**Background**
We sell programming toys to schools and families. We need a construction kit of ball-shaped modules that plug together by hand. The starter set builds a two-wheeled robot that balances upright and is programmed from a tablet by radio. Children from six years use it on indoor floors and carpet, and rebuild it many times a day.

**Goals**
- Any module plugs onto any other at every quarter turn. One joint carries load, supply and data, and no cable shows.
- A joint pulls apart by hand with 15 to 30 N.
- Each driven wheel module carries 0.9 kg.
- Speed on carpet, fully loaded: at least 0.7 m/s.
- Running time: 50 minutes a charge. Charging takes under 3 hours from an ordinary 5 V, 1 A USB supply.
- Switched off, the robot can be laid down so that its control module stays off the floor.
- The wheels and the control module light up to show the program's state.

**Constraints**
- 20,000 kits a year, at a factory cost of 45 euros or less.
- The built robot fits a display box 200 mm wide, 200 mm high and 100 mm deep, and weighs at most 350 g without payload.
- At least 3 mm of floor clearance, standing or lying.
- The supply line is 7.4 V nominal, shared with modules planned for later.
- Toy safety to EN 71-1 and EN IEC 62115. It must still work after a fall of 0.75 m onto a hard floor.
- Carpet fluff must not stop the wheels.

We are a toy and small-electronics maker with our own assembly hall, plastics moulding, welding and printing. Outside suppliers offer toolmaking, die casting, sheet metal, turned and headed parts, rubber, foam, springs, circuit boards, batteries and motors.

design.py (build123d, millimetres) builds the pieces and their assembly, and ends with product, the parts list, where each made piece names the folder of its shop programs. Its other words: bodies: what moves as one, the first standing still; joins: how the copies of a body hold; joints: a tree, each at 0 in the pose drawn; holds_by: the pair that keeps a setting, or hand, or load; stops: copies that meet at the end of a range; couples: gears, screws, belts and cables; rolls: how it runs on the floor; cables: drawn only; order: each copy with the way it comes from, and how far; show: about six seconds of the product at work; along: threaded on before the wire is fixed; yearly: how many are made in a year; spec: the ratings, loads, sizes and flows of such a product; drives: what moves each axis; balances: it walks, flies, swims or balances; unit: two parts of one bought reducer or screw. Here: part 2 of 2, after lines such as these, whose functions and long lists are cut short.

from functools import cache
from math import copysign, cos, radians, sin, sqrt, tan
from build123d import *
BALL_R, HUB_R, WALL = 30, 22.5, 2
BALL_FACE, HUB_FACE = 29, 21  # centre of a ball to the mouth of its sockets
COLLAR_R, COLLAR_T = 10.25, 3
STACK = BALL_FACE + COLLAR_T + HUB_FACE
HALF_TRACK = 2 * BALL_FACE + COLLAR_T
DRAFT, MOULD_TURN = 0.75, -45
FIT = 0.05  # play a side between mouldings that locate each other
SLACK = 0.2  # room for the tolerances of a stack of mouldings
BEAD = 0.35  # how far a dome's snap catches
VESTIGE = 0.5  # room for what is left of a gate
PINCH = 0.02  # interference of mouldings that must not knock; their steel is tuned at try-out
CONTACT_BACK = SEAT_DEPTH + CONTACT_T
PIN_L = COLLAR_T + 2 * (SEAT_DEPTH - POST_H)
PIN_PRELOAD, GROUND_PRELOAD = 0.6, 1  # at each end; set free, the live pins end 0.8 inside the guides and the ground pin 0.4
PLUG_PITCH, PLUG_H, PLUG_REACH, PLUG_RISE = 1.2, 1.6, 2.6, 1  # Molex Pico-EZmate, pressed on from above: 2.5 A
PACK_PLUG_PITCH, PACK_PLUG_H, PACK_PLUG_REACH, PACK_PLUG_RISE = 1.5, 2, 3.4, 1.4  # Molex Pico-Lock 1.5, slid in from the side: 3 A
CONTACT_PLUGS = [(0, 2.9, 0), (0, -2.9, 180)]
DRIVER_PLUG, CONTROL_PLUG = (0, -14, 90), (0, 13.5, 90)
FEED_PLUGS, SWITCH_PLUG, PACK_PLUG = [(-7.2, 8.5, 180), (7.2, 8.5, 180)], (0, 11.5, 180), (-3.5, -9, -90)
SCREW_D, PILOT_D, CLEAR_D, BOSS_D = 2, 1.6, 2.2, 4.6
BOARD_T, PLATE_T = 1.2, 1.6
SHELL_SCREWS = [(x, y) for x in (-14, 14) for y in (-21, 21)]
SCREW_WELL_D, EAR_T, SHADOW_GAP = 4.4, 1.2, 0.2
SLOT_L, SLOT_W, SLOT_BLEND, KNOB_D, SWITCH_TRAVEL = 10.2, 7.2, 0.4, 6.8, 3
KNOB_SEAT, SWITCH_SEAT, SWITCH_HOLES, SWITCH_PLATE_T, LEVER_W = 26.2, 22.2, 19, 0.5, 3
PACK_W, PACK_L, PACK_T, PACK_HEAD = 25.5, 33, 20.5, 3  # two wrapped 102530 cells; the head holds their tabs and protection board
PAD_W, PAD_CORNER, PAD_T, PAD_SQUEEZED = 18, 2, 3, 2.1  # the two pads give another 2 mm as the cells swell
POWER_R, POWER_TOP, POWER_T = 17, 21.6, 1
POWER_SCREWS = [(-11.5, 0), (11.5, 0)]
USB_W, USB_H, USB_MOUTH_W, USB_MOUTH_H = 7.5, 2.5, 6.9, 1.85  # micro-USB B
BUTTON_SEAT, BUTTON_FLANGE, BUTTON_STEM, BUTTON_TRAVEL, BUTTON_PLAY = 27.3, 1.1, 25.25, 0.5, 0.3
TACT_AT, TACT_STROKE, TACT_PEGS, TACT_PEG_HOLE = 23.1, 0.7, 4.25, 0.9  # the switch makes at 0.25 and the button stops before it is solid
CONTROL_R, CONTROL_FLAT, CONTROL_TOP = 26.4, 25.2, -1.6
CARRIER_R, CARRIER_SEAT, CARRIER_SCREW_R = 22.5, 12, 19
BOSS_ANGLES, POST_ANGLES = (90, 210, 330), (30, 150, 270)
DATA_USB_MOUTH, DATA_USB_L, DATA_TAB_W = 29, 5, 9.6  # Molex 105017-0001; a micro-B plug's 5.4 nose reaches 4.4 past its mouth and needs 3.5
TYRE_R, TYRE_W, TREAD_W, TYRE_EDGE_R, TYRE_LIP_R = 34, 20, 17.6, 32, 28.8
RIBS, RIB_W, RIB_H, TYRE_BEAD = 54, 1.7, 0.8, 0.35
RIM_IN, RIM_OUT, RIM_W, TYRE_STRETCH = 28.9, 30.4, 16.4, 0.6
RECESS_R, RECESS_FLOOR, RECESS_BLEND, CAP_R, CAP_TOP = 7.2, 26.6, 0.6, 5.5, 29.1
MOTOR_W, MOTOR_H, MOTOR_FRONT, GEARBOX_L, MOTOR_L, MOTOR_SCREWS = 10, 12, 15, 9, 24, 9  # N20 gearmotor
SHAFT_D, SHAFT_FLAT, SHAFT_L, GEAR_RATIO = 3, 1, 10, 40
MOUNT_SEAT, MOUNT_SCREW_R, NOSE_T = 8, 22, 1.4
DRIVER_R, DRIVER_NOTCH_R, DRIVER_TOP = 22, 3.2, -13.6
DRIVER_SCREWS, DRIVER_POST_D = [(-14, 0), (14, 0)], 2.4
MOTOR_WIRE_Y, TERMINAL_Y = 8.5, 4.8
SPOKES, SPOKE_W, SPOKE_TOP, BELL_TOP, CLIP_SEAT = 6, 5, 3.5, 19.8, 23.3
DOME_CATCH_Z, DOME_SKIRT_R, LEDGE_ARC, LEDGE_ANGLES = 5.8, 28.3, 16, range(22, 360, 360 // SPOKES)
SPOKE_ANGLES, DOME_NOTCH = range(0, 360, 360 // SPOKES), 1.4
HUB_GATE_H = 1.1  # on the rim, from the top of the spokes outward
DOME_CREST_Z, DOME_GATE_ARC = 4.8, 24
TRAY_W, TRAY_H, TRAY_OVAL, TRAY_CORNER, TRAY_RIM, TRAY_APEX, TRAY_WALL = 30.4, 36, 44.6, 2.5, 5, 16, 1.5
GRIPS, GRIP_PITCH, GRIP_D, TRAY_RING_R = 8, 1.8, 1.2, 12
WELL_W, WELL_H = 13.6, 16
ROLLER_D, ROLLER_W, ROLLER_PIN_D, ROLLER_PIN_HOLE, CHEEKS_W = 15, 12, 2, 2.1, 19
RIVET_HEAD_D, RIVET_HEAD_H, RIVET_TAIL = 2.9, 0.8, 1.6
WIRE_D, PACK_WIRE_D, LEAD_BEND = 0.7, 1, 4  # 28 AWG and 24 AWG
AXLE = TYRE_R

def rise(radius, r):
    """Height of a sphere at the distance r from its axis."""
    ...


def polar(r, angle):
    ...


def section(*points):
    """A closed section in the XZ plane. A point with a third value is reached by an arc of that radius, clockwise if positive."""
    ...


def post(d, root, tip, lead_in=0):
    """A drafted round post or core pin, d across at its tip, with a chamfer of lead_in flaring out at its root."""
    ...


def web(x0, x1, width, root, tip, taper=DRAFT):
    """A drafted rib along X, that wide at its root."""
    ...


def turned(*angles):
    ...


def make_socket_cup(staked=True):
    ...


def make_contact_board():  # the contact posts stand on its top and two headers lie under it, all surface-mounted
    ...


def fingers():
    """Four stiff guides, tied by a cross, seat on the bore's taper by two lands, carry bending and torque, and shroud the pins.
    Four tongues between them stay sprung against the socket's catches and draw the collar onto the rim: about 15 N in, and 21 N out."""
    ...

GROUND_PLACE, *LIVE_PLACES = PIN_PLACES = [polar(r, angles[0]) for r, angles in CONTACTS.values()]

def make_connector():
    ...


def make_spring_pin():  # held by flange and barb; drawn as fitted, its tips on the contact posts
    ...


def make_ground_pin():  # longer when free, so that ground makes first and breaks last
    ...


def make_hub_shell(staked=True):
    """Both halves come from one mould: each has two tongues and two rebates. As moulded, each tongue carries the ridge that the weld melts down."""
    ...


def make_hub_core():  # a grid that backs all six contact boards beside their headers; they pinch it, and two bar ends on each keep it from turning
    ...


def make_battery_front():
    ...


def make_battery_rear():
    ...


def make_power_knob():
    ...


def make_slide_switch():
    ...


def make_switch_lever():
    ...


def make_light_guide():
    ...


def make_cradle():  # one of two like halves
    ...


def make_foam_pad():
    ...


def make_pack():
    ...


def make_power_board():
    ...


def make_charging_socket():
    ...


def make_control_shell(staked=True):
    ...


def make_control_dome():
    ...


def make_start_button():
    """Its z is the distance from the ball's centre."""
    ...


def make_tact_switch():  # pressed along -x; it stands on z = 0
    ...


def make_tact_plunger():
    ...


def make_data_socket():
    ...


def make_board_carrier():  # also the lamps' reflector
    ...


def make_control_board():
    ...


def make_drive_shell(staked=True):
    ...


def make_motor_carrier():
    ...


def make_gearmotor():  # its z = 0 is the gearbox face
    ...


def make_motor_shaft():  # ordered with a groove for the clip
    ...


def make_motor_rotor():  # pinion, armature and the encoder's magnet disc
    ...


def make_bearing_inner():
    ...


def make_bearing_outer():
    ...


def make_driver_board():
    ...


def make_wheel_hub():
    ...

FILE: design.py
def shaft_bore():
    with BuildPart() as bore:
        with BuildSketch(Plane.XY.offset(MOTOR_FRONT + 2)):
            Circle(SHAFT_D / 2 + 0.01)
            with Locations((SHAFT_FLAT + 0.01, 0)):
                Rectangle(2, 4, align=(Align.MIN, Align.CENTER), mode=Mode.SUBTRACT)
        extrude(amount=CLIP_SEAT - MOTOR_FRONT - 2)
        revolve(section((0, MOTOR_FRONT + 2), (1.75, MOTOR_FRONT + 2), (0.9, MOTOR_FRONT + 2.85), (0, MOTOR_FRONT + 2.85)), Axis.Z)
    return bore.part


def make_shaft_clip():  # DIN 6799
    with BuildPart() as clip:
        with BuildSketch():
            Circle(3)
            Circle(1.15, mode=Mode.SUBTRACT)
            Polygon((0, -0.97), (0.7, -0.97), (3, -1.5), (3, 1.5), (0.7, 0.97), (0, 0.97), align=None, mode=Mode.SUBTRACT)
        extrude(amount=0.6)
    return clip.part


def make_drive_dome():
    wall, foot, barb = 1.7, SPOKE_TOP - DOME_NOTCH, DOME_SKIRT_R + BEAD + FIT
    inner, shoulder, under = BALL_R - wall, rise(BALL_R, DOME_SKIRT_R - 0.08), RECESS_FLOOR - 1.3
    start, root = (DOME_SKIRT_R - 0.2, SPOKE_TOP + 0.1), (DOME_SKIRT_R, DOME_CATCH_Z - SLACK)  # the barb has room to click under the hub's ledges before the notches seat
    with BuildPart() as gap:  # the barb is left off round the gate, which lies between two of the hub's ledges however the dome is put on
        revolve(section(start, (RIM_IN, start[1]), (RIM_IN, root[1]), root, (DOME_SKIRT_R, DOME_CREST_Z)), Axis.Z, DOME_GATE_ARC)
    with BuildPart() as dome:
        revolve(section((DOME_SKIRT_R - 0.3, foot), start, (barb, DOME_CREST_Z), (barb, root[1]), root,
                        (DOME_SKIRT_R - 0.08, shoulder), (RECESS_R, rise(BALL_R, RECESS_R), -BALL_R), (RECESS_R - 0.3, RECESS_FLOOR + 0.6), (RECESS_R - 0.9, RECESS_FLOOR, 0.7),
                        (CAP_R + 0.1, RECESS_FLOOR), (CAP_R + 0.1, under), (RECESS_R + 0.9, under), (RECESS_R + 1.2, rise(inner, RECESS_R + 1.2)),
                        (rise(inner, shoulder - 0.6), shoulder - 0.6, inner), (DOME_SKIRT_R - 1.3, foot)), Axis.Z)
        fillet(dome.edges().filter_by(GeomType.CIRCLE).group_by(Axis.Z)[-1], RECESS_BLEND)
        with turned(-DOME_GATE_ARC / 2):
            add(gap.part, mode=Mode.SUBTRACT)
        with BuildSketch(Plane.XY.offset(SPOKE_TOP)):  # notches that wedge on the hub's spokes, so that the dome turns with the wheel
            with turned(*SPOKE_ANGLES), Locations((DOME_SKIRT_R - 1, 0)):
                Rectangle(4, SPOKE_W - 2 * PINCH)
        extrude(amount=-DOME_NOTCH, taper=-8, mode=Mode.SUBTRACT)
    return dome.part


def make_pole_cap():
    """Hides the shaft's end; its shoulder is trapped under the dome."""
    shoulder = RECESS_FLOOR - 1.3 - SLACK
    with BuildPart() as cap:
        revolve(section((0, CAP_TOP - 0.7), (CAP_R - 2, CAP_TOP, -9), (CAP_R - 0.6, CAP_TOP), (CAP_R, CAP_TOP - 0.6, 0.6), (CAP_R + 0.04, shoulder), (7, shoulder), (7.08, BELL_TOP),
                        (5.76, BELL_TOP), (5.7, shoulder - 1.3), (CAP_R - 1.2, shoulder - 1.3), (CAP_R - 1.27, CAP_TOP - 1.4), (0, CAP_TOP - 1.9)), Axis.Z)
    return cap.part


def make_tyre():  # its bed is drawn as moulded; stretched 2 % over the rim, it holds about 7.5 times the motor's stall torque
    half, crown, bed = TREAD_W / 2, TYRE_R - RIB_H, RIM_OUT - TYRE_STRETCH
    arc = (half**2 + (crown - TYRE_EDGE_R) ** 2) / (2 * (crown - TYRE_EDGE_R))
    with BuildPart() as rib:
        end, drop = half - 0.6, 1.3
        extrude(section((crown - 1.7, -end), (TYRE_R - drop, -end), (TYRE_R - drop, end, -(end**2 + drop**2) / (2 * drop)), (crown - 1.7, end)), RIB_W / 2, both=True)
        fillet(rib.edges().filter_by(GeomType.CIRCLE), 0.5)
    with BuildPart() as tyre:
        revolve(section((TYRE_LIP_R, -TYRE_W / 2), (TYRE_EDGE_R, -half), (TYRE_EDGE_R, half, -arc), (DOME_SKIRT_R + 0.1, TYRE_W / 2), (DOME_SKIRT_R + 0.1, RIM_W / 2),
                        (bed, RIM_W / 2), (bed, -RIM_W / 2), (TYRE_LIP_R, -RIM_W / 2)), Axis.Z)
        low, high, relief = SPOKE_TOP - SLACK, SPOKE_TOP + HUB_GATE_H + SLACK, RIM_OUT + VESTIGE  # a groove in the bed clears the rim's gate and parting line
        revolve(section((bed, low - 0.6), (relief, low), (relief, high), (bed, high + 0.6)), Axis.Z, mode=Mode.SUBTRACT)
        with Locations((0, 0, 0.25 - half), (0, 0, half - 0.25)):  # a fine bead along each edge of the tread
            Torus(TYRE_EDGE_R - 0.1, TYRE_BEAD)
        with turned(*[90 + 360 * k / RIBS for k in range(RIBS)]):
            add(rib.part)
    return tyre.part


# ======== Roller plug


def tray_outline(inset, z):
    with BuildSketch(Plane.XY.offset(z)) as outline:
        Ellipse(TRAY_W / 2 - inset, TRAY_OVAL / 2 - inset)
        Rectangle(TRAY_W + 2, TRAY_H - 2 * inset, mode=Mode.INTERSECT)
        fillet([corner for corner in outline.vertices() if abs(corner.Y) > 1], TRAY_CORNER - inset)
    return outline.sketch


def tray_back(inset):
    """All that lies under the tray's domed back."""
    r = BALL_R - inset
    with BuildPart() as dome:
        revolve(section((0, TRAY_APEX - BALL_R), (0, TRAY_APEX - inset), (r, TRAY_APEX - BALL_R, r)), Axis.Z)
    return dome.part


def tray_body(inset):
    with BuildPart() as body:
        loft([tray_outline(inset, TRAY_RIM), tray_outline(inset + 0.25, TRAY_APEX + 1)], ruled=True)
        add(tray_back(inset), mode=Mode.INTERSECT)
    return body.part


def roller_well():
    with BuildPart() as well:
        with BuildSketch(Plane.XY.offset(TRAY_APEX + 4)):
            RectangleRounded(WELL_W + 0.1, WELL_H + 0.4, 2.5)
        extrude(amount=TRAY_WALL - TRAY_APEX - 4, taper=0.5)
        fillet(well.edges().group_by(Axis.Z)[0], TRAY_WALL / 2)
    return well.part


def make_roller_housing(drilled=True):
    outer_w, outer_h = WELL_W + 2 * TRAY_WALL + 0.3, WELL_H + 2 * TRAY_WALL + 0.3
    with BuildPart() as stem:  # holds the roller's well and stands on the socket's rim
        with BuildSketch(Plane.XY.offset(TRAY_APEX)):
            RectangleRounded(outer_w, outer_h, 4)
        extrude(amount=-TRAY_APEX, taper=0.5)
        add(tray_back(TRAY_WALL / 2), mode=Mode.INTERSECT)
    with BuildPart() as pockets:  # between wall, stem and the two cross ribs, rounded in every corner
        add(tray_body(TRAY_WALL))
        add(stem.part, mode=Mode.SUBTRACT)
        with GridLocations(0, outer_h - TRAY_WALL, 1, 2):
            add(web(-TRAY_W / 2, TRAY_W / 2, TRAY_WALL, TRAY_APEX, 0, taper=0.5), mode=Mode.SUBTRACT)
        fillet(pockets.edges() - pockets.edges().group_by(Axis.Z)[0], TRAY_WALL / 2)
    with BuildPart() as ring:
        revolve(section((TRAY_RING_R - 0.1, TRAY_APEX), (TRAY_RING_R + 1.1, TRAY_APEX), (TRAY_RING_R + 1, TRAY_APEX - 5.4), (TRAY_RING_R, TRAY_APEX - 5.4)), Axis.Z)
        add(tray_back(TRAY_WALL / 2), mode=Mode.INTERSECT)
    with BuildPart() as grips:
        rows = [(k - (GRIPS - 1) / 2) * GRIP_PITCH for k in range(GRIPS)]
        with Locations(*[(side * (TRAY_W / 2 * rise(1, 2 * y / TRAY_OVAL) - 0.15), y) for y in rows for side in (-1, 1)]):
            add(post(GRIP_D, TRAY_RIM, TRAY_APEX))
        add(tray_back(0.3), mode=Mode.INTERSECT)
    with BuildPart() as housing:
        add(tray_body(0))
        fillet([edge for edge in housing.faces().filter_by(GeomType.SPHERE)[0].edges() if edge.bounding_box().max.Z < TRAY_APEX - 3], 1)
        add(pockets.part, mode=Mode.SUBTRACT)
        add(stem.part)
        add(ring.part)
        add(grips.part)
        with BuildSketch(Plane.YZ.offset(-CHEEKS_W / 2)):  # cheeks for the pin
            Polygon((-4, TRAY_APEX - 2.2), (4, TRAY_APEX - 2.2), (2.4, TRAY_APEX + 1.4), (1.2, TRAY_APEX + 2.5), (-1.2, TRAY_APEX + 2.5), (-2.4, TRAY_APEX + 1.4), align=None)
        extrude(amount=CHEEKS_W)
        add(roller_well(), mode=Mode.SUBTRACT)
        add(fingers())
        if drilled:
            with Locations((0, 0, TRAY_APEX)):
                Cylinder(ROLLER_PIN_HOLE / 2, CHEEKS_W, rotation=(0, 90, 0), mode=Mode.SUBTRACT)
    return housing.part


def make_roller():
    r, half, hub, bore = ROLLER_D / 2, ROLLER_W / 2, WELL_W / 2 - 0.3, ROLLER_PIN_D / 2 + 0.125
    side = [(r - 1.2, half), (r - 2.3, half), (r - 2.4, 0.8), (bore + 1.25, 0.8), (bore + 1.15, hub), (bore + 0.3, hub), (bore, hub - 0.3)]
    with BuildPart() as roller:
        revolve(section((*side[0], -15.6), *side[1:], *[(x, -z) for x, z in reversed(side)]), Axis.Z)
    return roller.part


def roller_pin_section(riveted):
    r, end = ROLLER_PIN_D / 2, -CHEEKS_W
    head = [(0, RIVET_HEAD_H), (RIVET_HEAD_D / 2 - 0.3, RIVET_HEAD_H), (RIVET_HEAD_D / 2, RIVET_HEAD_H - 0.3), (RIVET_HEAD_D / 2, 0), (r, 0)]
    tail = [(x, end - z) for x, z in reversed(head)] if riveted else [(r, end - RIVET_TAIL + 0.2), (r - 0.2, end - RIVET_TAIL), (0, end - RIVET_TAIL)]
    return head + tail


def make_roller_pin(riveted=True):  # its tail is riveted over the far cheek
    with BuildPart() as pin:
        revolve(section(*roller_pin_section(riveted)), Axis.Z)
    return pin.part


# ======== Screws


def make_screw(d, length, head_d, head_h, point):
    with BuildPart() as screw:
        revolve(section((0, head_h), (0.33 * head_d, head_h), (head_d / 2, head_h / 2), (head_d / 2, 0), (d / 2, 0), (d / 2, point - length), (d / 2 - point / 2, -length), (0, -length)), Axis.Z)
        with BuildSketch(Plane.XY.offset(head_h)):
            Rectangle(0.55 * head_d, 0.45)
            Rectangle(0.45, 0.55 * head_d)
        extrude(amount=-0.6 * head_h, mode=Mode.SUBTRACT)
    return screw.part


def make_tapping_screw(length):
    return make_screw(SCREW_D, length, 3.8, 1.66, 1.6)


def make_motor_screw():
    return make_screw(1.6, 3, 3.2, 1.3, 0.2)


# ======== Where the modules stand
BATTERY, HUB, CONTROL = (Pos(0, 0, AXLE + k * STACK) for k in range(3))
FRONT, REAR, FLIP, UNTURN = Rot(90, 0, 0), Rot(-90, 0, 0), Rot(0, 180, 0), Rot(0, 0, -MOULD_TURN)
SEAM = TOP, RIGHT, BOTTOM, LEFT = [Rot(0, angle, 0) for angle in (0, 90, 180, 270)]
DRIVES = [BATTERY * side * Pos(0, 0, HALF_TRACK) for side in (RIGHT, LEFT)]
HUB_CUPS = [HUB * side * Pos(0, 0, HUB_FACE) for side in SEAM]
BATTERY_CUPS = [BATTERY * side * Pos(0, 0, BALL_FACE) for side in SEAM]
HUB_POLES = [HUB * side * Pos(0, 0, HUB_FACE) for side in (FRONT, REAR)]
SOCKETS = HUB_CUPS + BATTERY_CUPS + HUB_POLES + [ball * FLIP * Pos(0, 0, BALL_FACE) for ball in (*DRIVES, CONTROL)]
CONTACT_BOARDS = [socket * Pos(0, 0, -CONTACT_BACK) for socket in SOCKETS]
POWER_BOARD, CONTROL_BOARD = BATTERY * REAR * Pos(0, 0, POWER_TOP - POWER_T), CONTROL * Pos(0, 0, CONTROL_TOP - BOARD_T)
DRIVER_BOARDS = [drive * Pos(0, 0, DRIVER_TOP - BOARD_T) for drive in DRIVES]
JOINTS = [socket * Pos(0, 0, COLLAR_T / 2) for socket in (BATTERY_CUPS[1], BATTERY_CUPS[3], BATTERY_CUPS[0], HUB_CUPS[0])]
ROLLER_PLUG = HUB_POLES[1]
SLIDER = BATTERY * FRONT * Pos(SWITCH_TRAVEL / 2, 0, 0)
TACTS = [CONTROL * Rot(0, 0, angle) * Pos(TACT_AT, 0, CONTROL_TOP) for angle in (0, 180)]

if __name__ == "__main__":
    cup, contact_board, connector, spring_pin, ground_pin, hub_shell = make_socket_cup(), make_contact_board(), make_connector(), make_spring_pin(), make_ground_pin(), make_hub_shell()
    cradle, foam_pad, light_guide, button, tact_switch, tact_plunger = make_cradle(), make_foam_pad(), make_light_guide(), make_start_button(), make_tact_switch(), make_tact_plunger()
    drive_shell, motor_carrier, driver_board, gearmotor, motor_shaft, motor_rotor = make_drive_shell(), make_motor_carrier(), make_driver_board(), make_gearmotor(), make_motor_shaft(), make_motor_rotor()
    bearing_inner, bearing_outer, wheel_hub, shaft_clip, pole_cap, drive_dome, tyre = make_bearing_inner(), make_bearing_outer(), make_wheel_hub(), make_shaft_clip(), make_pole_cap(), make_drive_dome(), make_tyre()
    short_screw, screw, long_screw, motor_screw = make_tapping_screw(5), make_tapping_screw(6), make_tapping_screw(10), make_motor_screw()
    assembly = Compound(children=[
        BATTERY * FRONT * UNTURN * make_battery_front(),  # Battery front shell-1
        BATTERY * REAR * UNTURN * make_battery_rear(),  # Battery rear shell-1
        *[place * cup for place in HUB_CUPS + BATTERY_CUPS],  # Socket cup
        *[place * contact_board for place in CONTACT_BOARDS],  # Contact board
        *[BATTERY * side * cradle for side in (FRONT, REAR)],  # Cradle half
        *[BATTERY * side * Pos(0, 0, PACK_T / 2 + PAD_SQUEEZED - PAD_T) * foam_pad for side in (FRONT, REAR)],  # Foam pad
        BATTERY * FRONT * make_pack(),  # Battery pack-1
        SLIDER * make_power_knob(),  # Power knob-1
        BATTERY * FRONT * Pos(0, 0, SWITCH_SEAT) * make_slide_switch(),  # Slide switch-1
        SLIDER * Pos(0, 0, SWITCH_SEAT) * make_switch_lever(),  # Switch lever-1
        POWER_BOARD * make_power_board(),  # Power board-1
        BATTERY * REAR * Pos(0, 0, POWER_TOP) * make_charging_socket(),  # Charging socket-1
        *[BATTERY * REAR * Rot(0, 0, angle) * light_guide for angle in (0, 180)],  # Light guide
        *[BATTERY * FRONT * Pos(side * SWITCH_HOLES / 2, 0, SWITCH_SEAT - SWITCH_PLATE_T) * FLIP * short_screw for side in (-1, 1)],  # Short screw
        *[BATTERY * REAR * Pos(x, y, POWER_TOP - POWER_T) * FLIP * short_screw for x, y in POWER_SCREWS],  # Short screw
        *[BATTERY * REAR * Pos(x, y, EAR_T + PLATE_T) * long_screw for x, y in SHELL_SCREWS],  # Shell screw
        HUB * FRONT * UNTURN * hub_shell,  # Hub front shell-1
        HUB * REAR * UNTURN * hub_shell,  # Hub rear shell-1
        HUB * FRONT * UNTURN * make_hub_core(),  # Hub core-1
        *[place * connector for place in JOINTS],  # Connector
        *[place * Pos(x, y) * spring_pin for place in JOINTS for x, y in LIVE_PLACES],  # Spring pin
        *[place * Pos(*GROUND_PLACE) * ground_pin for place in JOINTS],  # Ground pin
        *[drive * FLIP * drive_shell for drive in DRIVES],  # Drive shell
        *[drive * motor_carrier for drive in DRIVES],  # Motor carrier
        *[place * driver_board for place in DRIVER_BOARDS],  # Driver board
        *[drive * Pos(0, 0, MOTOR_FRONT) * gearmotor for drive in DRIVES],  # Gearmotor
        *[drive * Pos(0, 0, MOTOR_FRONT) * motor_shaft for drive in DRIVES],  # Motor shaft
        *[drive * Pos(0, 0, MOTOR_FRONT) * motor_rotor for drive in DRIVES],  # Motor rotor
        *[drive * Pos(0, side * MOTOR_SCREWS / 2, MOTOR_FRONT + NOSE_T) * motor_screw for drive in DRIVES for side in (-1, 1)],  # Motor screw
        *[drive * Pos(x, y, DRIVER_TOP - BOARD_T) * FLIP * screw for drive in DRIVES for x, y in DRIVER_SCREWS],  # Screw
        *[drive * Pos(*polar(MOUNT_SCREW_R, angle), PLATE_T + 0.6 - MOUNT_SEAT) * screw for drive in DRIVES for angle in BOSS_ANGLES],  # Screw
        *[drive * bearing_inner for drive in DRIVES],  # Bearing inner ring
        *[drive * bearing_outer for drive in DRIVES],  # Bearing outer ring
        *[drive * wheel_hub for drive in DRIVES],  # Wheel hub
        *[drive * Pos(0, 0, CLIP_SEAT) * shaft_clip for drive in DRIVES],  # Shaft clip
        *[drive * pole_cap for drive in DRIVES],  # Pole cap
        *[drive * drive_dome for drive in DRIVES],  # Drive dome
        *[drive * tyre for drive in DRIVES],  # Tyre
        CONTROL * FLIP * make_control_shell(),  # Control shell-1
        CONTROL * make_control_dome(),  # Control dome-1
        CONTROL * make_board_carrier(),  # Board carrier-1
        CONTROL_BOARD * make_control_board(),  # Control board-1
        CONTROL * Pos(0, DATA_USB_MOUTH - DATA_USB_L, CONTROL_TOP + USB_H / 2) * REAR * Rot(0, 0, 180) * make_data_socket(),  # Data socket-1
        *[place * tact_switch for place in TACTS],  # Tact switch
        *[place * tact_plunger for place in TACTS],  # Tact plunger
        *[CONTROL * side * button for side in (RIGHT, LEFT)],  # Start button
        *[CONTROL * Pos(*polar(CARRIER_SCREW_R, angle), PLATE_T - CARRIER_SEAT) * screw for angle in BOSS_ANGLES],  # Screw
        *[CONTROL * Pos(*polar(CARRIER_SCREW_R, angle), CONTROL_TOP) * screw for angle in POST_ANGLES],  # Screw
        ROLLER_PLUG * make_roller_housing(),  # Roller housing-1
        ROLLER_PLUG * Pos(0, 0, TRAY_APEX) * RIGHT * make_roller(),  # Roller-1
        ROLLER_PLUG * Pos(CHEEKS_W / 2, 0, TRAY_APEX) * RIGHT * make_roller_pin(),  # Roller pin-1
    ])


# ======== Wiring
# VBUS: the 7.4 V pack, 2 A at most, through the power board's fuse and the transistor that the slide switch works. The fuse opens from 2.5 A, and the pack's protection cuts a short.
#   It reaches all 13 sockets with GND, SCL and SDA; on each board that listens, the data lines are pulled up, and guarded against the pack's voltage and static.
# 5 V, 1 A: the charging socket, to the charger on the power board. 3.3 V, 0.1 A: a regulator on the control board and on each driver board.
# Each motor hangs by two leads on its driver board's H-bridge, which is held to 0.9 A and shorts it to slow it down. The board's controller reads that current and the
#   encoder's two Hall latches and cuts a wheel that stands for a second; a resettable fuse in the motor's lead cuts it within seconds if the controller doesn't.
#   The motor is ordered with its spark suppression built in; the varistor's knee lies at 12 to 18 V, above the full pack
# Radio, inertial sensor, buzzer, lamps and both start switches are on the control board, with the data socket and its TVS array. A start button stops the program; the slide switch cuts the bus.
X, Y, Z = (Vector(*axis) for axis in ((1, 0, 0), (0, 1, 0), (0, 0, 1)))
BUS_COLOURS = ("red plastic", "black plastic", "white plastic", "yellow plastic")  # VBUS, GND, SCL, SDA
PACK_COLOURS = ("red plastic", "black plastic", "blue plastic", "yellow plastic")  # plus, minus, middle tap, thermistor
FAN = 8  # the length over which a plug's wires close up into a bundle


def plug(board, header, reach=PLUG_REACH, rise=PLUG_RISE):
    """Where the wires leave the plug on that header."""
    x, y, turn = header
    return board * Pos(x, y, -rise) * Rot(0, 0, turn) * Pos(0, reach)


def socket_plug(k, side):
    """On the kth contact board: the plug whose wires leave toward that side."""
    return max((plug(CONTACT_BOARDS[k - 1], header) for header in CONTACT_PLUGS), key=lambda place: place.y_axis.direction.dot(side))


def bent(points, radius):
    """The path through these corners, each rounded to that radius."""
    edges, last = [], points[0]
    for before, corner, after in zip(points, points[1:], points[2:]):
        way_in, way_out = (corner - before).normalized(), (after - corner).normalized()
        cut = radius * tan(radians(way_in.get_angle(way_out) / 2))
        edges += [Edge.make_line(last, corner - way_in * cut), Edge.make_tangent_arc(corner - way_in * cut, way_in, corner + way_out * cut)]
        last = corner + way_out * cut
    return Wire([*edges, Edge.make_line(last, points[-1])])


def lead(place, start, run_out, corners, run_in, end, colours=BUS_COLOURS, d=WIRE_D, pitches=(PLUG_PITCH, PLUG_PITCH)):
    """A lead from pin to like pin. It runs straight out of one end, round the corners, which are given in the ball's place, and straight into the other."""
    points = [start, start * Pos(0, run_out), *[place * Pos(corner) for corner in corners], end * Pos(0, run_in), end]
    path = bent([point.position for point in points], LEAD_BEND + 4 * (d - WIRE_D))
    count = round(path.length)
    middles, headings, across = [path @ (k / count) for k in range(count + 1)], [path % (k / count) for k in range(count + 1)], [start.x_axis.direction]
    for heading in headings[1:]:
        across.append((across[-1] - heading * across[-1].dot(heading)).normalized())
    twist, wires = across[-1].get_signed_angle(end.x_axis.direction, headings[-1]), []
    for pin, colour in enumerate(colours):
        row, spots = pin - (len(colours) - 1) / 2, []
        bundled = Vector(0, 1.5 * row * d) if abs(row) < 1 < len(colours) - 1 else Vector(copysign(0.75 * d, row), 0) * (len(colours) > 1)
        for k, (middle, heading, side) in enumerate(zip(middles, headings, across)):
            closed = ease(min(k, count - k) / FAN)
            offset = Vector(row * pitches[2 * k > count], 0) * (1 - closed) + bundled * closed
            side = side.rotate(Axis((0, 0, 0), heading), twist * ease((k - FAN / 2) / (count - FAN)))
            spots.append(middle + side * offset.X + heading.cross(side) * offset.Y)
        ways = [headings[0], *[(b - a).normalized() for a, b in zip(spots, spots[2:])], headings[-1]]
        wires.append({"d": d, "finish": colour, "through": [["chassis", list(spots[k]), list(ways[k])] for k in (*range(0, count - 1, 2), count)]})
    return wires


def ease(t):
    return (1 - cos(radians(180 * min(max(t, 0), 1)))) / 2


def hub_wires():
    """Four leads of about 30 mm lie in the rooms between the sockets. The fifth is 50 long, so that the rear shell can be plugged in while it is held off."""
    wires = []
    for ball, cup, neighbour, up in ((HUB, 2, 1, Z), (HUB * FLIP, 4, 3, -Z)):
        wires += lead(ball, socket_plug(cup, -Y), 7.5, [(16, -12, 10)], 4, socket_plug(9, up))
        wires += lead(ball, socket_plug(cup, Y), 7, [(12.5, 11, 8), (8, 11, 12.5)], 7, socket_plug(neighbour, Y))
    return wires + lead(HUB, socket_plug(1, -Y), 4, [(-11, -14.5, 11), (-13.5, 3, 12.5), (-13.5, 12.5, 10)], 4, socket_plug(10, Z))

def battery_wires():
    """Two links pass in front of the cradle. The four leads to the power board are 65 mm and more, and lie in loops over it."""
    rear, pack = BATTERY * REAR, BATTERY * REAR * Pos(0, -PACK_L / 2 + PACK_HEAD / 2, PACK_T / 2 - 0.5) * Rot(90, 0, 0)
    terminals = BATTERY * FRONT * Pos(2, -0.8, SWITCH_SEAT - 6.8) * Rot(0, 0, 180)
    return [
        *lead(BATTERY, socket_plug(6, -Y), 9.3, [(9, -14.8, 2), (2, -14.8, 9)], 9.3, socket_plug(5, -Y)),
        *lead(BATTERY * FLIP, socket_plug(8, -Y), 9.3, [(9, -14.8, 2), (2, -14.8, 9)], 9.3, socket_plug(7, -Y)),
        *lead(rear, socket_plug(6, Y), 9.3, [(17, -11, 14.8), (7.5, -19, 14.8), (-9, -19, 14.8), (-13, -8, 17)], 5, plug(POWER_BOARD, FEED_PLUGS[0])),
        *lead(rear, socket_plug(8, Y), 9.3, [(-17, 11, 14.8), (-7, 18.5, 14.8), (8, 18, 14.8), (15, 9, 14.8), (14, -3, 16.5)], 7.5, plug(POWER_BOARD, FEED_PLUGS[1])),
        *lead(rear, pack, 6.6, [(-8, -8.5, 15.3), (-12, 4, 15.3), (5.5, 8.5, 16.5), (11, -3, 15)], 3.5, plug(POWER_BOARD, PACK_PLUG, PACK_PLUG_REACH, PACK_PLUG_RISE), PACK_COLOURS, PACK_WIRE_D, (PACK_PLUG_PITCH,) * 2),
        *lead(rear, terminals, 10, [(17, 11.5, -14.8), (17.5, 11.5, 17.3), (5, 16, 17.3), (-9, 15, 17.3), (-12, 3, 17.3)], 9, plug(POWER_BOARD, SWITCH_PLUG), ("green plastic", "black plastic"), pitches=(4, PLUG_PITCH)),
    ]


def drive_wires(k):
    """The bus lead is 95 mm long and coils round the socket, under the driver board."""
    drive, board = DRIVES[k - 1], DRIVER_BOARDS[k - 1]
    wires = lead(drive, socket_plug(10 + k, -Y), 9.5, [(*polar(15.5, angle), -18.3) for angle in (-40, 20, 80, 140, 195)], 8, plug(board, DRIVER_PLUG))
    for side, colour in ((1, "red plastic"), (-1, "black plastic")):
        way = (((0, side * (TERMINAL_Y + 0.15), MOTOR_FRONT - MOTOR_L - 0.9), side * Y), ((0, side * MOTOR_WIRE_Y, DRIVER_TOP), -Z))
        wires.append({"d": WIRE_D, "finish": colour, "through": [["chassis", list((drive * Pos(at)).position), list((drive * Pos(heading)).position - drive.position)] for at, heading in way]})
    return wires


def control_wires():
    """The bus lead is 90 mm long; it comes up through the carrier and coils on it."""
    return lead(CONTROL, socket_plug(13, Y), 5, [(0, 10.5, -7.5), *[(*polar(14, angle), -7.5) for angle in (25, -30, -90, -150, 160)]], 7, plug(CONTROL_BOARD, CONTROL_PLUG))


# ======== Order of assembly
# The contact boards are staked without their leads. Each lead is plugged on one board while that lies open, and on the other while it is still held off; the steps name no wires


def put(copies, place, way, travel=40):
    """A step in which the copies come from the direction way of that place."""
    return {"put": copies, "from": [round(v, 6) for v in (place * Pos(way)).position - place.position], "travel": travel}


def names(piece, first, last):
    return [f"{piece}-{k}" for k in range(first, last + 1)]


def cup_steps(first):
    """Four cups get their boards; the groups are named after the cups."""
    return [{"group": f"socket {k}", "steps": [{"put": [f"Socket cup-{k}"]}, put([f"Contact board-{k}"], SOCKETS[k - 1], -Z, 10)]} for k in range(first, first + 4)]


def connector_steps(k):
    return {"group": f"connector {k}", "steps": [{"put": [f"Connector-{k}"]}, put([*names("Spring pin", 3 * k - 2, 3 * k), f"Ground pin-{k}"], JOINTS[k - 1], Z, 25)]}


def drive_steps(k):
    drive = DRIVES[k - 1]
    return [
        {"group": f"motor unit {k}", "steps": [
            {"put": [f"Motor carrier-{k}"]}, put([f"Gearmotor-{k}", f"Motor shaft-{k}", f"Motor rotor-{k}"], drive, -Z, 50), put(names("Motor screw", 2 * k - 1, 2 * k), drive, Z, 15),
            put([f"Driver board-{k}"], drive, -Z, 15), put(names("Screw", 2 * k - 1, 2 * k), drive, -Z, 15)]},
        {"group": f"drive ball {k}", "steps": [
            {"put": [f"Drive shell-{k}"]}, put([f"Contact board-{10 + k}"], drive, Z), put([f"@motor unit {k}"], drive, Z), put(names("Screw", 3 * k + 2, 3 * k + 4), drive, Z),
            put([f"Bearing inner ring-{k}", f"Bearing outer ring-{k}"], drive, Z), put([f"Wheel hub-{k}"], drive, Z), put([f"Shaft clip-{k}"], drive, -X, 15),
            put([f"Pole cap-{k}"], drive, Z, 15), put([f"Drive dome-{k}"], drive, Z), put([f"Tyre-{k}"], drive, Z, 45)]}]


ORDER = [
    *cup_steps(1), *cup_steps(5), *[connector_steps(k) for k in (1, 2, 3, 4)], *drive_steps(1), *drive_steps(2),
    {"group": "hub rear", "steps": [{"put": ["Hub rear shell-1"]}, put(["Contact board-10"], HUB, -Y)]},
    # the cups are plugged to the front pole's leads and to each other, and seated; the rear shell is plugged last
    {"group": "hub", "steps": [{"put": ["Hub front shell-1"]}, put(["Contact board-9"], HUB, Y), *[put([f"@socket {k}"], HUB, Y) for k in (1, 2, 3, 4)],
                               put(["Hub core-1"], HUB, Y), put(["@hub rear"], HUB, Y)]},
    {"group": "power knob", "steps": [{"put": ["Battery front shell-1"]}, put(["Power knob-1"], BATTERY, Y), put(["Slide switch-1", "Switch lever-1"], BATTERY, Y),
                                      put(names("Short screw", 1, 2), BATTERY, Y)]},
    {"group": "power board", "steps": [{"put": ["Power board-1"]}, put(["Charging socket-1"], BATTERY, Y, 10)]},
    {"group": "battery rear", "steps": [{"put": ["Battery rear shell-1"]}, put(names("Light guide", 1, 2), BATTERY, -Y), put(["@power board"], BATTERY, -Y),
                                        put(names("Short screw", 3, 4), BATTERY, -Y)]},
    *[{"group": f"cradle {k}", "steps": [{"put": [f"Cradle half-{k}"]}, put([f"Foam pad-{k}"], BATTERY, way, 20)]} for k, way in ((1, Y), (2, -Y))],
    # the cups go in with their links, before the cradle; their two feeds and the switch's lead hang out beside it, and the pack is plugged last
    {"group": "battery ball", "steps": [{"put": ["@power knob"]}, *[put([f"@socket {k}"], BATTERY, Y) for k in (5, 6, 7, 8)], put(["@cradle 1"], BATTERY, Y),
                                        put(["Battery pack-1"], BATTERY, Y), put(["@cradle 2"], BATTERY, Y), put(["@battery rear"], BATTERY, Y), put(names("Shell screw", 1, 4), BATTERY, Y)]},
    {"group": "control board", "steps": [{"put": ["Control board-1"]}, put(["Data socket-1"], CONTROL, Z, 10),
                                         *[put([f"Tact switch-{k}", f"Tact plunger-{k}"], CONTROL, Z, 10) for k in (1, 2)]]},
    {"group": "control ball", "steps": [{"put": ["Control shell-1"]}, put(["Contact board-13"], CONTROL, Z), put(["Board carrier-1"], CONTROL, Z), put(names("Screw", 11, 13), CONTROL, Z),
                                        put(["@control board"], CONTROL, Z), put(names("Screw", 14, 16), CONTROL, Z), put(names("Start button", 1, 2), CONTROL, Z), put(["Control dome-1"], CONTROL, Z)]},
    {"group": "roller plug", "steps": [{"put": ["Roller housing-1"]}, put(["Roller-1"], ROLLER_PLUG, Z, 20), put(["Roller pin-1"], ROLLER_PLUG, X, 30)]},
    {"put": ["@battery ball"]},
    put(["@connector 1"], BATTERY, X, 20), put(["@drive ball 1"], BATTERY, X, 20), put(["@connector 2"], BATTERY, -X, 20), put(["@drive ball 2"], BATTERY, -X, 20),
    put(["@connector 3"], BATTERY, Z, 20), put(["@hub"], BATTERY, Z, 20), put(["@connector 4"], HUB, Z, 20), put(["@control ball"], HUB, Z, 20), put(["@roller plug"], HUB, Y, 20),
]

YELLOW, WHITE, GREY, MILKY = "#fcd116 plastic", "#eeeeea plastic", "#636868 plastic", "#eceef0 plastic"
MOTOR = "N20 DC gear motor 7.4 V 0.9 A stalled, with 40:1 spur gearbox and six-pole encoder magnet, 319 rpm, suppressed by a varistor ring and 10 nF from each brush to the can"
BEARING, SWITCH, TACT = "ball bearing 6704-2Z 20x27x4", "slide switch SS-12F32 50 V 0.5 A", "side tact switch 4.5 x 3.3 with locating pegs and rubber plunger, 3.5 N, 0.7 stroke, 12 V 50 mA"
SIDES = (("right", 1), ("left", 2))
SOCKET_OWNERS = [*names("Socket cup", 1, 8), "Hub front shell-1", "Hub rear shell-1", "Drive shell-1", "Drive shell-2", "Control shell-1"]


def made(folder, material, finish):
    return {"folder": folder, "material": material, "finish": finish}


product = {
    "name": "A modular ball robot",
    "yearly": 20000,
    "pieces": {
        "Battery front shell": made("battery_front", "ABS", WHITE),
        "Battery rear shell": made("battery_rear", "ABS", WHITE),
        "Socket cup": made("socket_cup", "ABS", GREY),
        "Contact board": made("contact_board", "FR4", "green plastic"),
        "Cradle half": made("cradle", "ABS", "black plastic"),
        "Foam pad": made("foam_pad", "foam", "black rubber"),
        "Power knob": made("power_knob", "ABS", "#7b7e7e plastic"),
        "Power board": made("power_board", "FR4", "green plastic"),
        "Light guide": made("light_guide", "PC", "#9a9c9e plastic"),  # frosted, it lets the light through
        "Hub front shell": made("hub_shell", "ABS", YELLOW),
        "Hub rear shell": made("hub_shell", "ABS", WHITE),
        "Hub core": made("hub_core", "ABS", "black plastic"),
        "Connector": made("connector", "PC-ABS", GREY),
        "Drive shell": made("drive_shell", "ABS", YELLOW),
        "Motor carrier": made("motor_carrier", "ABS", WHITE),
        "Driver board": made("driver_board", "FR4", "white plastic"),
        "Wheel hub": made("wheel_hub", "PC", "clear"),
        "Pole cap": made("pole_cap", "PC", "#dfe0e2 plastic"),
        "Drive dome": made("drive_dome", "PC", MILKY),  # like the control dome and the pole cap, it glows with the lamps behind it
        "Tyre": made("tyre", "TPE", "#737776 rubber"),
        "Control shell": made("control_shell", "ABS", YELLOW),
        "Control dome": made("control_dome", "ABS", MILKY),
        "Board carrier": made("board_carrier", "ABS", WHITE),
        "Control board": made("control_board", "FR4", "white plastic"),
        "Start button": made("start_button", "ABS", "#9b9e9d plastic"),
        "Roller housing": made("roller_housing", "PC", "#2f2621 plastic"),  # smoke-tinted and half clear
        "Roller": made("roller", "acetal (POM)", "black plastic"),
        "Roller pin": made("roller_pin", "brass C260", "brass"),
        "Battery pack": {"bought": "lithium polymer battery pack 2S 7.4 V 760 mAh, two 102530 cells with protection circuit and 100k B4100 thermistor, 33 x 25.5 x 20.5", "finish": "aluminium", "grams": 32},
        "Slide switch": {"bought": SWITCH, "finish": "zinc steel", "grams": 1.5},
        "Switch lever": {"bought": SWITCH, "finish": "black plastic", "grams": 0.2},
        "Tact switch": {"bought": TACT, "finish": "stainless steel", "grams": 0.1},
        "Tact plunger": {"bought": TACT, "finish": "black plastic", "grams": 0.01},
        "Charging socket": {"bought": "micro-USB B socket, upright, 5 V 1.8 A", "finish": "stainless steel", "grams": 0.5},
        "Data socket": {"bought": "micro-USB B socket Molex 105017-0001, right angle, 5 V 1.8 A", "finish": "stainless steel", "grams": 0.3},
        **{piece: {"bought": f"double-ended spring contact pin 1.2 x {PIN_L + 2 * preload:.1f} with flange and barb, gold plated, 3 A, {newtons} N fitted, 1.5 stroke each end",
                   "finish": "gold", "material": "brass", "grams": 0.1} for piece, preload, newtons in (("Spring pin", PIN_PRELOAD, 0.4), ("Ground pin", GROUND_PRELOAD, 0.6))},
        "Gearmotor": {"bought": MOTOR, "finish": "zinc steel", "grams": 7.5,
                      "threads": [{"male": False, "d": 1.6, "pitch": 0.35, "from": [0, y, 0], "to": [0, y, -3]} for y in (-MOTOR_SCREWS / 2, MOTOR_SCREWS / 2)]},
        "Motor shaft": {"bought": MOTOR, "finish": "steel", "material": "steel", "grams": 0.9},
        "Motor rotor": {"bought": MOTOR, "finish": "blackened steel", "grams": 3},
        "Bearing inner ring": {"bought": BEARING, "finish": "steel", "material": "bearing steel 100Cr6", "grams": 2.6},
        "Bearing outer ring": {"bought": BEARING, "finish": "steel", "material": "bearing steel 100Cr6", "grams": 3},
        "Shaft clip": {"bought": "DIN6799 2.3"},
        "Motor screw": {"bought": "ISO7045 M1.6x3"},  # ordered with a nylon locking patch
        "Short screw": {"bought": "TAPPING 2x5"},
        "Screw": {"bought": "TAPPING 2x6"},
        "Shell screw": {"bought": "TAPPING 2x10"},
    },
    "bodies": {
        "chassis": ["Battery front shell-1"],
        **{f"{side} wheel": [f"{piece}-{k}" for piece in ("Wheel hub", "Motor shaft", "Bearing outer ring", "Shaft clip", "Pole cap", "Drive dome", "Tyre")] for side, k in SIDES},
        **{f"{side} rotor": [f"Motor rotor-{k}"] for side, k in SIDES},
        **{f"{side} button": [f"Start button-{k}", f"Tact plunger-{k}"] for side, k in SIDES},  # in its free play the button leaves the plunger behind
        "slider": ["Power knob-1", "Switch lever-1"],
        "roller": ["Roller-1"],
    },
    "joins": [
        *[[f"Contact board-{k + 1}", owner, "stake"] for k, owner in enumerate(SOCKET_OWNERS)],
        *[[f"Spring pin-{k + 1}", f"Connector-{k // 3 + 1}", "press"] for k in range(12)],
        *[[f"Ground pin-{k}", f"Connector-{k}", "press"] for k in (1, 2, 3, 4)],
        # the connectors and the roller plug are meant to be pulled out again by hand
        *[[f"Connector-{k + 1}", owner, "snap"] for k, pair in enumerate((("Socket cup-6", "Drive shell-1"), ("Socket cup-8", "Drive shell-2"), ("Socket cup-5", "Socket cup-3"),
                                                                          ("Socket cup-1", "Control shell-1"))) for owner in pair],
        *[join for k in (1, 2) for join in (
            [f"Bearing inner ring-{k}", f"Motor carrier-{k}", "press"], [f"Bearing outer ring-{k}", f"Wheel hub-{k}", "press"], [f"Drive dome-{k}", f"Wheel hub-{k}", "snap"],
            [f"Tyre-{k}", f"Wheel hub-{k}", "press"], [f"Foam pad-{k}", f"Cradle half-{k}", "glue"], [f"Tact switch-{k}", "Control board-1", "solder"])],
        ["Hub front shell-1", "Hub rear shell-1", "weld"],
        ["Control dome-1", "Control shell-1", "snap"],
        ["Roller housing-1", "Hub rear shell-1", "snap"],
        ["Roller pin-1", "Roller housing-1", "stake"],
        ["Charging socket-1", "Power board-1", "solder"],
        ["Data socket-1", "Control board-1", "solder"],
    ],
    "joints": [
        *[{"name": f"{side} {part}", "type": "hinge", "on": "chassis", "moves": f"{side} {part}", "at": list(DRIVES[k - 1].position), "axis": [1, 0, 0]}
          for side, k in SIDES for part in ("wheel", "rotor")],
        {"name": "roller", "type": "hinge", "on": "chassis", "moves": "roller", "at": list((ROLLER_PLUG * Pos(0, 0, TRAY_APEX)).position), "axis": [1, 0, 0]},
        {"name": "power", "type": "slide", "on": "chassis", "moves": "slider", "at": [SWITCH_TRAVEL / 2, -SWITCH_SEAT, AXLE], "axis": [-1, 0, 0], "range": [0, SWITCH_TRAVEL],
         "holds_by": ["Switch lever-1", "Slide switch-1"]},
        *[{"name": f"{side} button", "type": "slide", "on": "chassis", "moves": f"{side} button", "at": [way * BUTTON_SEAT, 0, CONTROL.position.Z], "axis": [-way, 0, 0], "range": [-BUTTON_PLAY, BUTTON_TRAVEL]}
          for side, way in (("right", 1), ("left", -1))],
    ],
    "stops": [
        *[{"joint": "power", "at": at, "between": ["Switch lever-1", "Slide switch-1"]} for at in (0, SWITCH_TRAVEL)],
        *[{"joint": f"{side} button", "at": at, "between": [f"Start button-{k}", half]} for side, k in SIDES
          for at, half in ((-BUTTON_PLAY, "Control dome-1"), (BUTTON_TRAVEL, "Control shell-1"))],
    ],
    "couples": [{"follows": f"{side} rotor", "drive": f"{side} wheel", "ratio": GEAR_RATIO, "between": [f"Motor rotor-{k}", f"Motor shaft-{k}"], "unit": True} for side, k in SIDES],
    "drives": [{"joint": f"{side} wheel", "by": [f"Gearmotor-{k}", f"Motor shaft-{k}"], "rated": 0.024, "peak": 0.094, "speed": 319 * 6, "brake": False} for side, k in SIDES],
    "rolls": {"along": [0, -1, 0], "wheels": [[f"{side} wheel", f"Tyre-{k}"] for side, k in SIDES]},
    "balances": True,  # upright only under power; switched off, it lies back on its wheels and the roller
    "cables": [*hub_wires(), *battery_wires(), *drive_wires(1), *drive_wires(2), *control_wires()],
    "order": ORDER,
    "show": [
        {"move": {"power": SWITCH_TRAVEL}, "seconds": 0.4},
        {"move": {"power": 0}, "seconds": 0.4},
        {"light": True, "seconds": 0.4},
        {"move": {"right button": BUTTON_TRAVEL}, "seconds": 0.2},
        {"move": {"right button": 0}, "seconds": 0.2},
        {"move": {"roll": 220}, "seconds": 2.2},
        {"move": {"roll": 0}, "seconds": 2.2},
        {"move": {"left button": BUTTON_TRAVEL}, "seconds": 0.2},
        {"move": {"left button": 0}, "seconds": 0.2},
    ],
    "spec": {
        "size": [180, None, 170],
        "grams": 300,
        "volts": 7.4,
        "run_hours": 0.83,
        "loads": [{"on": f"Drive shell-{k}", "newtons": 9, "way": [0, 0, -1]} for _, k in SIDES],  # each drive ball may carry 0.9 kg
    },
}
